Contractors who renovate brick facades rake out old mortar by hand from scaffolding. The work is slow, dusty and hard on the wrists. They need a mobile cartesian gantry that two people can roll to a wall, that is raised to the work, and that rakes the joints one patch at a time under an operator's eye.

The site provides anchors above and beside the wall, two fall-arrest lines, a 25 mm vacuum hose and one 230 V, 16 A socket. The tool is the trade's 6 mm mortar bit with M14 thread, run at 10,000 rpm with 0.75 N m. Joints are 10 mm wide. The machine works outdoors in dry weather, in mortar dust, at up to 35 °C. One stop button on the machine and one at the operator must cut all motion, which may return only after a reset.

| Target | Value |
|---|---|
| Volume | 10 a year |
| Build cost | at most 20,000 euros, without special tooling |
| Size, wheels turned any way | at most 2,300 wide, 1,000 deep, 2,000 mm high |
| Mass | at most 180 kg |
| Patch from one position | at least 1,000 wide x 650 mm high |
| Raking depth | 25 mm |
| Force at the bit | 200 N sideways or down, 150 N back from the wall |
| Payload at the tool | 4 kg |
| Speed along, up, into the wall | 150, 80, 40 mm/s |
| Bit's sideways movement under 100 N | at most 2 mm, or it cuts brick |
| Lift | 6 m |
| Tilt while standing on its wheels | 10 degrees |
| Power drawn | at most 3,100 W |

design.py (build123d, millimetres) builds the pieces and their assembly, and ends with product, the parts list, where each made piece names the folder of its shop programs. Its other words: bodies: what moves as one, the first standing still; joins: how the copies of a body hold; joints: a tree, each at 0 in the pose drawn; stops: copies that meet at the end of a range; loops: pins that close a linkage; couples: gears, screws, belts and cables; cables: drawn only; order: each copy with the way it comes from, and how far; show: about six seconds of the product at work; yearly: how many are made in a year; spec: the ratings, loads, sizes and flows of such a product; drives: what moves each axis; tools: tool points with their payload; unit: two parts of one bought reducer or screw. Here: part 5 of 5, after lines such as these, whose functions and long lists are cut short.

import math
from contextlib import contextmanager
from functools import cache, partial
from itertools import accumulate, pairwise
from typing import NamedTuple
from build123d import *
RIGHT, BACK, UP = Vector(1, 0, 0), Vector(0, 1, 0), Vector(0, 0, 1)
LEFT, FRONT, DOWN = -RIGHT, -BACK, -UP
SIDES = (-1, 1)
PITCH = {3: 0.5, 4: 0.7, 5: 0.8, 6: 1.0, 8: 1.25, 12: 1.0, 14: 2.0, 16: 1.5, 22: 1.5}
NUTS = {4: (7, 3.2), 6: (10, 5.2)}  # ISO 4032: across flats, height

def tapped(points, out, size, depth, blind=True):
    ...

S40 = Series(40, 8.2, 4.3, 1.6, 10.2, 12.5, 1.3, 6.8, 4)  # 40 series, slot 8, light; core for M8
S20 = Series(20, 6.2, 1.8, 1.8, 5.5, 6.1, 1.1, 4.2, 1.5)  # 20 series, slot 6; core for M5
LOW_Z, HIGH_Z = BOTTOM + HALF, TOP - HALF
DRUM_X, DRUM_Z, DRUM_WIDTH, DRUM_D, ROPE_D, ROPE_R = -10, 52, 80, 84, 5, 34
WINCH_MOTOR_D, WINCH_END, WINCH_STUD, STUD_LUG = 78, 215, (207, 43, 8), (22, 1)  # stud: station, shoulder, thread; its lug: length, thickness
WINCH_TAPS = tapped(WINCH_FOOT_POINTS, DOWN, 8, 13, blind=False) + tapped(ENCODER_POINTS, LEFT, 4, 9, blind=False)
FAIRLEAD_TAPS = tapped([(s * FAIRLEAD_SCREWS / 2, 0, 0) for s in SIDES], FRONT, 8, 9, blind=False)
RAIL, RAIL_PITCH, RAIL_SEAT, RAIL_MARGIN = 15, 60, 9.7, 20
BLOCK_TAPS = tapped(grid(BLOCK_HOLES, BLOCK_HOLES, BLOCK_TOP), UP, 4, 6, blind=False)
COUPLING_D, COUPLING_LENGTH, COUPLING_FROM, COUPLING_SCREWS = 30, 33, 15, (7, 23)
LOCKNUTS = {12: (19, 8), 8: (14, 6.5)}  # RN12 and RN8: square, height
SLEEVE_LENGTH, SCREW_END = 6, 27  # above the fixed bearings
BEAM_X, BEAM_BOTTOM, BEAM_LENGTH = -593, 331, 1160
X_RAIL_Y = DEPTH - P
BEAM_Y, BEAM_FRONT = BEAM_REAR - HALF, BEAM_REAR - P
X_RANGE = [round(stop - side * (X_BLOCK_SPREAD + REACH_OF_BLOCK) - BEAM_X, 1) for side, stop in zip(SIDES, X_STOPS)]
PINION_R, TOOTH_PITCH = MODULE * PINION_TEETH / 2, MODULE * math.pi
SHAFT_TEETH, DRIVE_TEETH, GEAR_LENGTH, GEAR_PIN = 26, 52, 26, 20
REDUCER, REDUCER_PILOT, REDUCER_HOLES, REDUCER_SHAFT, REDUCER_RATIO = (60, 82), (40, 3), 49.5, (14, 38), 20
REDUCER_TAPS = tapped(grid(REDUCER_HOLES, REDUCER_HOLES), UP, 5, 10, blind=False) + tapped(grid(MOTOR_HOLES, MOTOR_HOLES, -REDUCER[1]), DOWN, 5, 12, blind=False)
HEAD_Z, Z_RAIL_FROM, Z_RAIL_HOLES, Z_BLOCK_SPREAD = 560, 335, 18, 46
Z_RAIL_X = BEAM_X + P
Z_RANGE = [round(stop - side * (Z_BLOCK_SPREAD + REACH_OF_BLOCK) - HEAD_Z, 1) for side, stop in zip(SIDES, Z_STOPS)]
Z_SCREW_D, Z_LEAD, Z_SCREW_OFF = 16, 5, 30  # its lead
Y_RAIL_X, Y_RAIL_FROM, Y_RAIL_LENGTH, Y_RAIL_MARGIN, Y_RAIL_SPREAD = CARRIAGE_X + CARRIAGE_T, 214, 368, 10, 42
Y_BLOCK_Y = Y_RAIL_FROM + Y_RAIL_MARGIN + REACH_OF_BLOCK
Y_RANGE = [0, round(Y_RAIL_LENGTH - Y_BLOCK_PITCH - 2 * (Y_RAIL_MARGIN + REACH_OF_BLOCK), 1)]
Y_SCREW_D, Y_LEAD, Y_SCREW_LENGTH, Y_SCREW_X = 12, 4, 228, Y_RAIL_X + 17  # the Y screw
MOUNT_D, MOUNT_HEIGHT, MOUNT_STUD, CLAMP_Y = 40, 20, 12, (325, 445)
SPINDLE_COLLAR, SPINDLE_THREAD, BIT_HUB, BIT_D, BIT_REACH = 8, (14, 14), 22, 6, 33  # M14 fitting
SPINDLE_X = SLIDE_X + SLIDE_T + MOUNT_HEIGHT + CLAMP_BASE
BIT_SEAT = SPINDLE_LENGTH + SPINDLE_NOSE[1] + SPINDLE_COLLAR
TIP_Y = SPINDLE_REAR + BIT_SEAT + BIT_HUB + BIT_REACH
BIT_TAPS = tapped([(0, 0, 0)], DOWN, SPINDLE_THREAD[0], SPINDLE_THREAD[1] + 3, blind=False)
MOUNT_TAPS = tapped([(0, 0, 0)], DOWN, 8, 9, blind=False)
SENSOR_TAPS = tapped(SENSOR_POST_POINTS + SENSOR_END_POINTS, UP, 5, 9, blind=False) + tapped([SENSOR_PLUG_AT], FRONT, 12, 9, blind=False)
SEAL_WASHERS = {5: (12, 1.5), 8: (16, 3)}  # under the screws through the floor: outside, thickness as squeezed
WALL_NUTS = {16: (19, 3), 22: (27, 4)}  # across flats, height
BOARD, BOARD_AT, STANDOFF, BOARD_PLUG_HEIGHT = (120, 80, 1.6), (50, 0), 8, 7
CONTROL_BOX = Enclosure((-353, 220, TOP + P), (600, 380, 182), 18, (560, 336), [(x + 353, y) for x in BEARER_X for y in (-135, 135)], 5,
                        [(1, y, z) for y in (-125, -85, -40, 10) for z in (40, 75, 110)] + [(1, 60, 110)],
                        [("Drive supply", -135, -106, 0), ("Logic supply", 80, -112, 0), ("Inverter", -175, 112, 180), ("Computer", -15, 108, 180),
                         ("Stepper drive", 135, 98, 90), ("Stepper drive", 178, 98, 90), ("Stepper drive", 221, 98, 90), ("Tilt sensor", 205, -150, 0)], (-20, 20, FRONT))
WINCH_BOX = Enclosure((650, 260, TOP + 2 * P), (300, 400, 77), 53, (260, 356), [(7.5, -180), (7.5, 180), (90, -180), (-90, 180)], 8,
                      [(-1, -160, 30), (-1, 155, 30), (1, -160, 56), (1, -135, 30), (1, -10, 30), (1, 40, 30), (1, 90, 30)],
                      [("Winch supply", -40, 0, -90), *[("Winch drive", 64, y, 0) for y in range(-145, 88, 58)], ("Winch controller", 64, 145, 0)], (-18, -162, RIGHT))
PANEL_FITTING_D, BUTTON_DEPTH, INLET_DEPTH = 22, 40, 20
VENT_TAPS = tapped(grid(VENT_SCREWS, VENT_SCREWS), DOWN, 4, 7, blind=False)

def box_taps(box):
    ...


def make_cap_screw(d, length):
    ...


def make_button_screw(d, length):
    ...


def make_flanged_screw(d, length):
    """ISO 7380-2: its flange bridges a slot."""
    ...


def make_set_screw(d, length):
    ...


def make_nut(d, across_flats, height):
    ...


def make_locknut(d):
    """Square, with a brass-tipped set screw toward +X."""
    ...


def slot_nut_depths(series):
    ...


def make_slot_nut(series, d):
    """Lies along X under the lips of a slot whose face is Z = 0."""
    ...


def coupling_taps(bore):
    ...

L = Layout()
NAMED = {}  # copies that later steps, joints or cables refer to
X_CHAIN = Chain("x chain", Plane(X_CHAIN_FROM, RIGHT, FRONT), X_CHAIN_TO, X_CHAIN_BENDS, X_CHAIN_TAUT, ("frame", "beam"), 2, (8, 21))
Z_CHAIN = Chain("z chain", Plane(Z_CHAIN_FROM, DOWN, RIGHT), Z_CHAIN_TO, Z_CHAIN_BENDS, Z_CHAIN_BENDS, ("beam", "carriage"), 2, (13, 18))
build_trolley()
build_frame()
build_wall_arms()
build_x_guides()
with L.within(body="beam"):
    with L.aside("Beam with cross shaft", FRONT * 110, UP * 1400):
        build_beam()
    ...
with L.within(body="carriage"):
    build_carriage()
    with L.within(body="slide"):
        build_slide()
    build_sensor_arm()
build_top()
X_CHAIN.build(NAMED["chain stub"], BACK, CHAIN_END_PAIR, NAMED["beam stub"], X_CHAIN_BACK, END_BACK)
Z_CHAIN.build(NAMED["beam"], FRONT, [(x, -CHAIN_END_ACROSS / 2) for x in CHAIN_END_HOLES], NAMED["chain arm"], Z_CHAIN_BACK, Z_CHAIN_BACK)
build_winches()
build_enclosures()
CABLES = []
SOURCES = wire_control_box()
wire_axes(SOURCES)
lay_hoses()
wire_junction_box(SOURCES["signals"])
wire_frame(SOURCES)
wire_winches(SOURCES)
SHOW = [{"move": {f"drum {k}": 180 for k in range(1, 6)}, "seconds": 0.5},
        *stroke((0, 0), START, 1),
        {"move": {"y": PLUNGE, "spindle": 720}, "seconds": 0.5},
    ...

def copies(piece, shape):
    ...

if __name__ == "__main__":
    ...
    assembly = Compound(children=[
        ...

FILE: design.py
        *copies("Button screw M8x16", make_button_screw(8, 16)),  # Button screw M8x16
        *copies("Button screw M8x20", make_button_screw(8, 20)),  # Button screw M8x20
        *copies("Button screw M8x25", make_button_screw(8, 25)),  # Button screw M8x25
        *copies("Button screw M8x30", make_button_screw(8, 30)),  # Button screw M8x30
        *copies("Button screw M8x50", make_button_screw(8, 50)),  # Button screw M8x50
        *copies("Button screw M8x55", make_button_screw(8, 55)),  # Button screw M8x55
        *copies("Button screw M8x60", make_button_screw(8, 60)),  # Button screw M8x60
        *copies("Button screw M8x80", make_button_screw(8, 80)),  # Button screw M8x80
        *copies("Cap screw M3x6", make_cap_screw(3, 6)),  # Cap screw M3x6
        *copies("Cap screw M4x12", make_cap_screw(4, 12)),  # Cap screw M4x12
        *copies("Cap screw M4x16", make_cap_screw(4, 16)),  # Cap screw M4x16
        *copies("Cap screw M4x20", make_cap_screw(4, 20)),  # Cap screw M4x20
        *copies("Cap screw M4x25", make_cap_screw(4, 25)),  # Cap screw M4x25
        *copies("Cap screw M4x35", make_cap_screw(4, 35)),  # Cap screw M4x35
        *copies("Cap screw M4x40", make_cap_screw(4, 40)),  # Cap screw M4x40
        *copies("Cap screw M5x10", make_cap_screw(5, 10)),  # Cap screw M5x10
        *copies("Cap screw M5x12", make_cap_screw(5, 12)),  # Cap screw M5x12
        *copies("Cap screw M5x16", make_cap_screw(5, 16)),  # Cap screw M5x16
        *copies("Cap screw M5x20", make_cap_screw(5, 20)),  # Cap screw M5x20
        *copies("Cap screw M5x25", make_cap_screw(5, 25)),  # Cap screw M5x25
        *copies("Cap screw M5x65", make_cap_screw(5, 65)),  # Cap screw M5x65
        *copies("Cap screw M5x100", make_cap_screw(5, 100)),  # Cap screw M5x100
        *copies("Cap screw M6x20", make_cap_screw(6, 20)),  # Cap screw M6x20
        *copies("Cap screw M6x25", make_cap_screw(6, 25)),  # Cap screw M6x25
        *copies("Cap screw M6x55", make_cap_screw(6, 55)),  # Cap screw M6x55
        *copies("Cap screw M6x110", make_cap_screw(6, 110)),  # Cap screw M6x110
        *copies("Cap screw M8x65", make_cap_screw(8, 65)),  # Cap screw M8x65
        *copies("Flanged screw M5x45", make_flanged_screw(5, 45)),  # Flanged screw M5x45
        *copies("Nut M4", make_nut(4, *NUTS[4])),  # Nut M4
        *copies("Nut M6", make_nut(6, *NUTS[6])),  # Nut M6
        *copies("Locknut M8", make_locknut(8)),  # Locknut M8
        *copies("Locknut M12", make_locknut(12)),  # Locknut M12
        *copies("Set screw M4x10", make_set_screw(4, 10)),  # Set screw M4x10
        *copies("Set screw M5x5", make_set_screw(5, 5)),  # Set screw M5x5
        *copies("Slot 6 nut M5", make_slot_nut(S20, 5)),  # Slot 6 nut M5
        *copies("Slot 8 nut M4", make_slot_nut(S40, 4)),  # Slot 8 nut M4
        *copies("Slot 8 nut M5", make_slot_nut(S40, 5)),  # Slot 8 nut M5
        *copies("Slot 8 nut M6", make_slot_nut(S40, 6)),  # Slot 8 nut M6
        *copies("Slot 8 nut M8", make_slot_nut(S40, 8)),  # Slot 8 nut M8
        *copies("Wall nut M16", make_nut(16, *WALL_NUTS[16])),  # Wall nut M16
        *copies("Wall nut M22", make_nut(22, *WALL_NUTS[22])),  # Wall nut M22
    ])


# ================================================================ the product
def made(piece, material, finish):
    return {piece: {"folder": piece.lower().replace(" ", "_"), "material": material, "finish": finish}}


def female(holes):
    return [{"male": False, "d": h.d, "pitch": PITCH[h.d], "from": h.at, "to": h.at - h.out * h.depth} for h in holes]


def male(d, start, end, pitch=None):
    return [{"male": True, "d": d, "pitch": pitch or PITCH[d], "from": [0, 0, start], "to": [0, 0, end]}]


def inner(*thread):
    return [male(*thread)[0] | {"male": False}]


def unit(name, *parts):
    """The parts (piece, finish, grams, threads) of something that is sold as one."""
    return {piece: {"bought": name, "finish": finish, "grams": grams, **({"threads": threads[0]} if threads else {})} for piece, finish, grams, *threads in parts}


def fasteners():
    standards = {"Cap": ("ISO4762", "zinc steel"), "Button": ("ISO7380", "zinc steel"), "Set": ("ISO4026", "blackened steel")}
    listed = {}
    for piece in L.places:
        kind, *words = piece.split()
        if kind in standards and words[0] == "screw":
            listed[piece] = {"bought": f"{standards[kind][0]} {words[1]}", "finish": standards[kind][1]}
        if kind == "Slot":
            series, d = S40 if words[0] == "8" else S20, int(words[2][1:])
            top, bottom = slot_nut_depths(series)
            listed |= unit(f"T-slot nut M{d} for slot {words[0]}", (piece, "zinc steel", 10 if series is S40 else 2, female(tapped([(0, 0, -top)], UP, d, bottom - top))))
    return listed


WINCH_STUDS = [{"male": True, "d": 6, "pitch": PITCH[6], "from": [WINCH_STUD[0], s * WINCH_STUD[1], DRUM_Z], "to": [WINCH_STUD[0], s * sum(WINCH_STUD[1:]), DRUM_Z]} for s in SIDES]
GREY, BLACK = "#a9aaa6 plastic", "#141518 paint"
PROFILES = ["Trolley beam", "End beam", "Cross beam", "Upright", "Lower member", "Upper member", "Side member", "Depth member", "Short arm", "Stub", "Chain stub", "Winch rail",
            "Winch post", "Box rail", "Rear box rail", "Bearer", "Beam", "Beam stub", "Y beam", "Chain arm", "Sensor arm", "Sensor post"]
MACHINED = ["Lower plate", "Upper plate", "Beam cap", "Steady block", "Drive plate", "Z bearing block", "Z foot block", "Z nut housing", "Lantern", "Carriage plate",
            "Y bearing block", "Y nut housing", "Slide plate", "Spindle clamp", "Short spacer", "Long spacer"]
PIECE_LISTS = [
    *[made(piece, "aluminium 6063-T6", "aluminium") for piece in PROFILES],
    *[made(piece, "aluminium 6061-T6", "aluminium") for piece in MACHINED],
    *[made(piece, "aluminium 5052-H32", "aluminium") for piece in ("Gusset", "Hanger plate", "Link plate", "Sensor plate", "Control panel", "Winch panel")],
    *[made(piece, "steel C45", "blackened steel") for piece in ("Z sleeve", "Y sleeve", "Pinion", "Shaft gear", "Drive gear")],
    *[made(piece, "mild steel S235", "zinc steel") for piece in ("Short flag", "Long flag")],
    made("Cross shaft", "hardened shaft steel", "steel"),
    made("Winch plate", "mild steel S235", BLACK),
    made("Roller plate", "aluminium 5052-H32", "dark grey paint"),
    made("Roll stop", "aluminium 6061-T6", "#8c2026 anodised aluminium"),
    *[made(piece, "PA12", "dark grey plastic") for piece in ("Dust hood", "Gear guard", "Pinion guard")],
    made("Cable guide", "PA12", "light grey plastic"),
    made("IO board", "FR4", "green plastic"),
    fasteners(),
    {"Stop nut": {"bought": "ISO7040 M8"}},
    {f"Nut M{d}": {"bought": f"ISO4032 M{d}"} for d in NUTS},
    unit("flanged button head screw ISO 7380-2 M5x45", ("Flanged screw M5x45", "zinc steel", 8, male(5, 0, -45))),
    *[unit(f"ball screw locknut RN{d}, M{d}x1, with set screw", (f"Locknut M{d}", "blackened steel", grams, inner(d, 0, LOCKNUTS[d][1], 1))) for d, grams in ((12, 15), (8, 7))],
    *[unit(f"brass locknut M{d}x1.5", (f"Wall nut M{d}", "brass", grams, inner(d, 0, WALL_NUTS[d][1]))) for d, grams in ((16, 3), (22, 8))],
    *[unit(f"steel washer M{d} with bonded EPDM seal", (f"Seal washer M{d}", "zinc steel", 1)) for d in SEAL_WASHERS],
    {f"{ring} ring {size}": {"bought": f"BEARING {size}"} for size in ("6000", "6002") for ring in ("Inner", "Outer")},
    unit("sealed angular contact ball bearing 7001, 12x28x8", ("Inner ring 7001", "steel", 7), ("Outer ring 7001", "steel", 16)),
    unit("sealed angular contact ball bearing 708, 8x22x7", ("Inner ring 708", "steel", 4), ("Outer ring 708", "steel", 9)),
    unit("spring pin ISO 8752 5x26", ("Spring pin", "blackened steel", 3)),
    unit("hexagon spacer M3x8, male and female", ("Standoff", "brass", 2, male(3, 0, -5) + female(tapped([(0, 0, STANDOFF)], UP, 3, 6)))),
    unit("die-cast corner bracket 40x40", ("Corner bracket", "aluminium", 40)),
    unit("swivel castor 200 mm, 200 kg, with pedal that locks wheel and swivel", ("Castor plate", "zinc steel", 450), ("Castor fork", "zinc steel", 900), ("Castor wheel", "black rubber", 1000)),
    unit("rubber wheel 80x25 with axle sleeve", ("Roller", "black rubber", 120), ("Roller sleeve", "zinc steel", 20)),
    unit("rope winch 9 kN with motor 24 V 700 W, planetary gears 153:1 and load brake", ("Winch", BLACK, 3400, female(WINCH_TAPS) + WINCH_STUDS),
         ("Winch drum", "zinc steel", 1200), ("Tie rod", "zinc steel", 30)),
    unit("insulated ring terminal M6", ("Stud lug", "#c9b43a plastic", 2)),
    unit("contactless multi-turn absolute encoder 24 V 0.5 W, IP67", ("Drum encoder", BLACK, 40)),
    unit("diametric encoder magnet 8x2.5", ("Encoder magnet", "steel", 1)),
    unit("bolt-on strain sensor 24 V 0.5 W with amplifier, IP67", ("Load sensor", BLACK, 30)),
    unit("roller fairlead", ("Fairlead", BLACK, 300, female(FAIRLEAD_TAPS)), ("Long roller", "zinc steel", 70), ("Cross roller", "zinc steel", 55)),
    unit("LED bar lamp 24 V 5 W", ("Short lamp", "white plastic", 130)),
    unit("LED bar lamp 24 V 8 W", ("Long lamp", "white plastic", 200)),
    unit("field box 24 V with LED driver", ("Lamp box", "light grey plastic", 110)),
    unit("linear guide size 15, rail and ball blocks", ("X rail", "steel", 2200), ("Z rail", "steel", 1500), ("Y rail", "steel", 520),
         ("Guide block", "steel", 160, female(BLOCK_TAPS)), ("Block seals", "#1d5a4b plastic", 20)),
    unit("rubber bumper 16x12 with steel insert", ("Bumper", "black rubber", 4)),
    unit("gear rack module 1.5, 15x17x1500", ("Rack", "blackened steel", 2650)),
    unit("closed-loop stepper motor NEMA 23, 48 V 4 A, 2 N m, 1000-line encoder", ("Motor", BLACK, 950), ("Motor rotor", "steel", 300)),
    unit("power-off brake NEMA 23, 24 V 8 W, 2 N m, D bore", ("Brake", BLACK, 380), ("Brake hub", "steel", 110)),
    unit("planetary reducer 60 mm, 20:1, 44 N m, D bore, keyed shaft", ("Reducer", "aluminium", 800, female(REDUCER_TAPS)), ("Reducer output", "steel", 300), ("Reducer input", "steel", 100)),
    unit("jaw coupling 30x33, bores 10 and 8", ("Z coupling", "aluminium", 55, female(coupling_taps(10)))),
    unit("jaw coupling 30x33, bores 6 and 8", ("Y coupling", "aluminium", 55, female(coupling_taps(6)))),
    unit("ball screw 16x5 with nut and wipers, ends machined", ("Z screw", "steel", 1450, male(12, SLEEVE_LENGTH - 1, COUPLING_FROM - 1, 1)), ("Z nut", "steel", 180)),
    unit("ball screw 12x4 with nut and wipers, ends machined", ("Y screw", "steel", 200, male(8, SLEEVE_LENGTH - 1, COUPLING_FROM - 1, 1)), ("Y nut", "steel", 100)),
    unit("inductive proximity switch 24 V, 5 mm", ("Proximity switch", "black plastic", 25)),
    unit("junction box 52x90x40 with terminals", ("Junction box", "#77797a plastic", 60), ("Junction lid", "#77797a plastic", 15)),
    unit("rubber mount 40x20, 70 Shore A, M8 male and female", ("Rubber mount", "black rubber", 70, female(MOUNT_TAPS) + male(8, MOUNT_HEIGHT, MOUNT_HEIGHT + MOUNT_STUD))),
    unit("water-cooled spindle motor 65 mm, 230 V 800 W at 10000 rpm, M14 nose, with thermistor", ("Spindle", BLACK, 1900), ("Spindle rotor", "steel", 600, male(SPINDLE_THREAD[0], BIT_SEAT, BIT_SEAT + SPINDLE_THREAD[1])),
         ("Hose fitting", "#27308f plastic", 5), ("Spindle plug", "chrome", 20)),
    unit("water cooler 24 V 14 W with pump, tank, radiator, two fans and flow switch, filled with glycol mix", ("Cooler", BLACK, 1500)),
    unit("nylon ring brush 64x25", ("Hood brush", "black plastic", 12)),
    unit("diamond mortar bit 6 mm, M14", ("Bit", "steel", 35, female(BIT_TAPS))),
    unit("laser profile sensor 24 V 6 W with camera, power over Ethernet", ("Profile sensor", "aluminium", 350, female(SENSOR_TAPS))),
    unit("M12 plug, X-coded", ("Sensor plug", "black plastic", 20, male(12, 0, -8))),
    unit("ring terminal M5 with teeth for anodised faces", ("Earth lug", "brass", 2)),
    unit("laser distance sensor 24 V 1 W", ("Distance laser", "#8c2026 plastic", 30)),
    unit("range sensor 24 V 3 W with swivel foot", ("Range sensor", "#b2b5c0 paint", 280), ("Range sensor hood", "#a39a4a plastic", 60)),
    unit("cable chain 35x73, pitch 45", ("Chain link", "black plastic", 36), ("Chain end with pins", "black plastic", 45), ("Chain end with bores", "black plastic", 45)),
    unit("polycarbonate enclosure 600x380x200, IP65, brass inserts", ("Control box", GREY, 3000, female(box_taps(CONTROL_BOX))), ("Control lid", GREY, 1200)),
    unit("polycarbonate enclosure 300x400x130, IP65, brass inserts", ("Winch box", GREY, 1100, female(box_taps(WINCH_BOX))), ("Winch lid", GREY, 850)),
    {"Gland": {"bought": "GLAND M16", "finish": "light grey plastic"}},
    unit("filter fan 24 V 3 W, 25 m3/h, IP54, cut-out 92x92", ("Filter fan", GREY, 160, female(VENT_TAPS))),
    unit("outlet filter IP54, cut-out 92x92", ("Outlet filter", GREY, 60, female(VENT_TAPS))),
    unit("power supply 230 V to 48 V 600 W", ("Drive supply", "aluminium", 950)),
    unit("power supply 230 V to 24 V 150 W", ("Logic supply", "aluminium", 480)),
    unit("frequency inverter 230 V 1100 W", ("Inverter", "dark grey plastic", 750)),
    unit("fanless vision and motion computer 24 V 25 W", ("Computer", BLACK, 650)),
    unit("closed-loop stepper drive 48 V 7 A", ("Stepper drive", BLACK, 280)),
    unit("power supply 230 V to 24 V 1500 W", ("Winch supply", "aluminium", 2600)),
    unit("DC motor drive 24 V 25 A with soft start, current limit, 15 A fuse and inputs for encoder and load sensor", ("Winch drive", "black plastic", 120)),
    unit("winch controller 24 V 3 W, Ethernet and CAN, with watchdog", ("Winch controller", "green plastic", 90)),
    unit("two-axis tilt sensor 5 V 0.3 W, USB", ("Tilt sensor", "black plastic", 50)),
    unit("DIN rail 35x7.5", ("DIN rail", "zinc steel", 70)),
    unit("residual current circuit breaker 230 V 16 A with rail clip", ("Breaker", "white plastic", 200)),
    unit("contactor 230 V 25 A, 24 V coil, with rail clip", ("Contactor", "light grey plastic", 300)),
    unit("two-channel safety relay 24 V with monitored reset and rail clip", ("Safety relay", "yellow plastic", 150)),
    unit("terminal blocks with rail clip", ("Terminal row", "grey plastic", 80)),
    unit("PoE switch 24 V, 5 ports, with rail clip", ("Network switch", "blue plastic", 150)),
    unit("emergency stop button 22 mm, 2 NC", ("Stop button", "red plastic", 50, male(PANEL_FITTING_D, 0, -10))),
    unit("push button 22 mm, 1 NO", ("Reset button", "blue plastic", 35, male(PANEL_FITTING_D, 0, -10))),
    unit("panel socket 22 mm, 12 poles, IP67", ("Ground socket", "black plastic", 30, male(PANEL_FITTING_D, 0, -10))),
    unit("mains inlet 230 V 16 A, IP67", ("Mains inlet", "blue plastic", 30, male(PANEL_FITTING_D, 0, -10))),
]
# The Z and Y drives' currents are set low, so that a stalled screw overloads neither bumpers nor bearings
MOTOR_TORQUES = {"x": (1.5, 2.0), "z": (0.45, 0.6), "y": (0.2, 0.3)}  # rated and peak, N m
EFFICIENCY = {"x": 0.83, "z": 0.9, "y": 0.9}
X_GEARING = 1000 * REDUCER_RATIO * SHAFT_TEETH / DRIVE_TEETH / PINION_R  # N for each N m
Z_GEARING, Y_GEARING = 2000 * math.pi / Z_LEAD, 2000 * math.pi / Y_LEAD
# A winch gives 7.1 N m for each ampere over its idle current. On the bare drum (radius 20) the drives' limits let the front ropes pull 1.2 kN, the rear
# one 2.2 kN and the side ones 0.75 kN: 75 MPa in the winch rail and 60 in the uprights, of the 170 that they bear. The load brakes hold the rest
WINCH_AMPS, WINCH_IDLE, WINCH_TORQUE = (6.5, 6.5, 9.3, 5.1, 5.1), 3, 7.1


def axis_drive(joint, gearing, speed, **words):
    rated, peak = [round(torque * gearing * EFFICIENCY[joint]) for torque in MOTOR_TORQUES[joint]]
    return {"joint": joint, "by": NAMED[joint + " motor"], "rated": rated, "peak": peak, "speed": speed, **words}


def winch_drive(k, amps):
    torque = round(WINCH_TORQUE * (amps - WINCH_IDLE))
    return {"joint": f"drum {k}", "by": [f"Winch-{k}", f"Winch drum-{k}"], "rated": torque, "peak": torque, "speed": 75, "brake": True}

product = {
    "name": "Mobile facade renovation gantry",
    "yearly": 10,
    "pieces": {piece: words for listed in PIECE_LISTS for piece, words in listed.items()},
    "bodies": L.bodies,
    "joins": L.joins,
    "joints": [
        {"name": "x", "type": "slide", "on": "frame", "moves": "beam", "at": [BEAM_X, X_RAIL_Y - RAIL / 2, LOW_Z], "axis": RIGHT, "range": X_RANGE},
        {"name": "z", "type": "slide", "on": "beam", "moves": "carriage", "at": [Z_RAIL_X + RAIL / 2, BEAM_Y, HEAD_Z], "axis": UP, "range": Z_RANGE},
        {"name": "y", "type": "slide", "on": "carriage", "moves": "slide", "at": [Y_RAIL_X + RAIL / 2, Y_BLOCK_Y, HEAD_Z], "axis": BACK, "range": Y_RANGE},
        *L.joints],
    "stops": [
        *[{"joint": "x", "at": end, "between": [cap, bumper]} for end, cap, bumper in zip(X_RANGE, NAMED["x guide", "lower"][2::2], NAMED["x bumpers", "lower"])],
        *[{"joint": "z", "at": end, "between": [cap, bumper]} for end, cap, bumper in zip(Z_RANGE, NAMED["z guide"][2::2], NAMED["z bumpers"])],
        *[{"joint": "y", "at": end, "between": [NAMED["y guide", side][2], NAMED["y bumper", side]]} for end, side in zip(Y_RANGE, SIDES)]],
    "loops": [X_CHAIN.loop(), Z_CHAIN.loop()],
    "couples": [
        {"follows": "x shaft", "drive": "x", "ratio": math.degrees(1 / PINION_R), "between": ["Pinion-2", "Rack-1"]},
        {"follows": "x gear", "drive": "x shaft", "ratio": -SHAFT_TEETH / DRIVE_TEETH, "between": ["Drive gear-1", "Shaft gear-1"]},
        {"follows": "x rotor", "drive": "x gear", "ratio": REDUCER_RATIO, "between": ["Reducer input-1", "Reducer output-1"], "unit": True},
        {"follows": "z screw", "drive": "z", "ratio": -360 / Z_LEAD, "between": ["Z screw-1", "Z nut-1"], "unit": True},
        {"follows": "y screw", "drive": "y", "ratio": 360 / Y_LEAD, "between": ["Y screw-1", "Y nut-1"], "unit": True}],
    "drives": [
        axis_drive("x", X_GEARING, 150), axis_drive("z", Z_GEARING, 80, brake=True), axis_drive("y", Y_GEARING, 40),
        {"joint": "spindle", "by": ["Spindle-1", "Spindle rotor-1"], "rated": 0.75, "peak": 1.1, "speed": 60000},
        *[winch_drive(k, amps) for k, amps in enumerate(WINCH_AMPS, 1)]],
    "tools": [{"on": "Bit-1", "at": [SPINDLE_X, TIP_Y, HEAD_Z], "payload_kg": 4}],
    "cables": CABLES,
    "order": L.order(),
    "show": SHOW,
    "spec": {"grams": 161000, "size": [1890, None, 1800], "volts": 230, "watts": 3100,
             "loads": [{"on": "Bit-1", "newtons": newtons, "way": way, "at": [SPINDLE_X, TIP_Y, HEAD_Z]} for newtons, way in ((200, RIGHT), (200, DOWN), (150, FRONT))]},
}
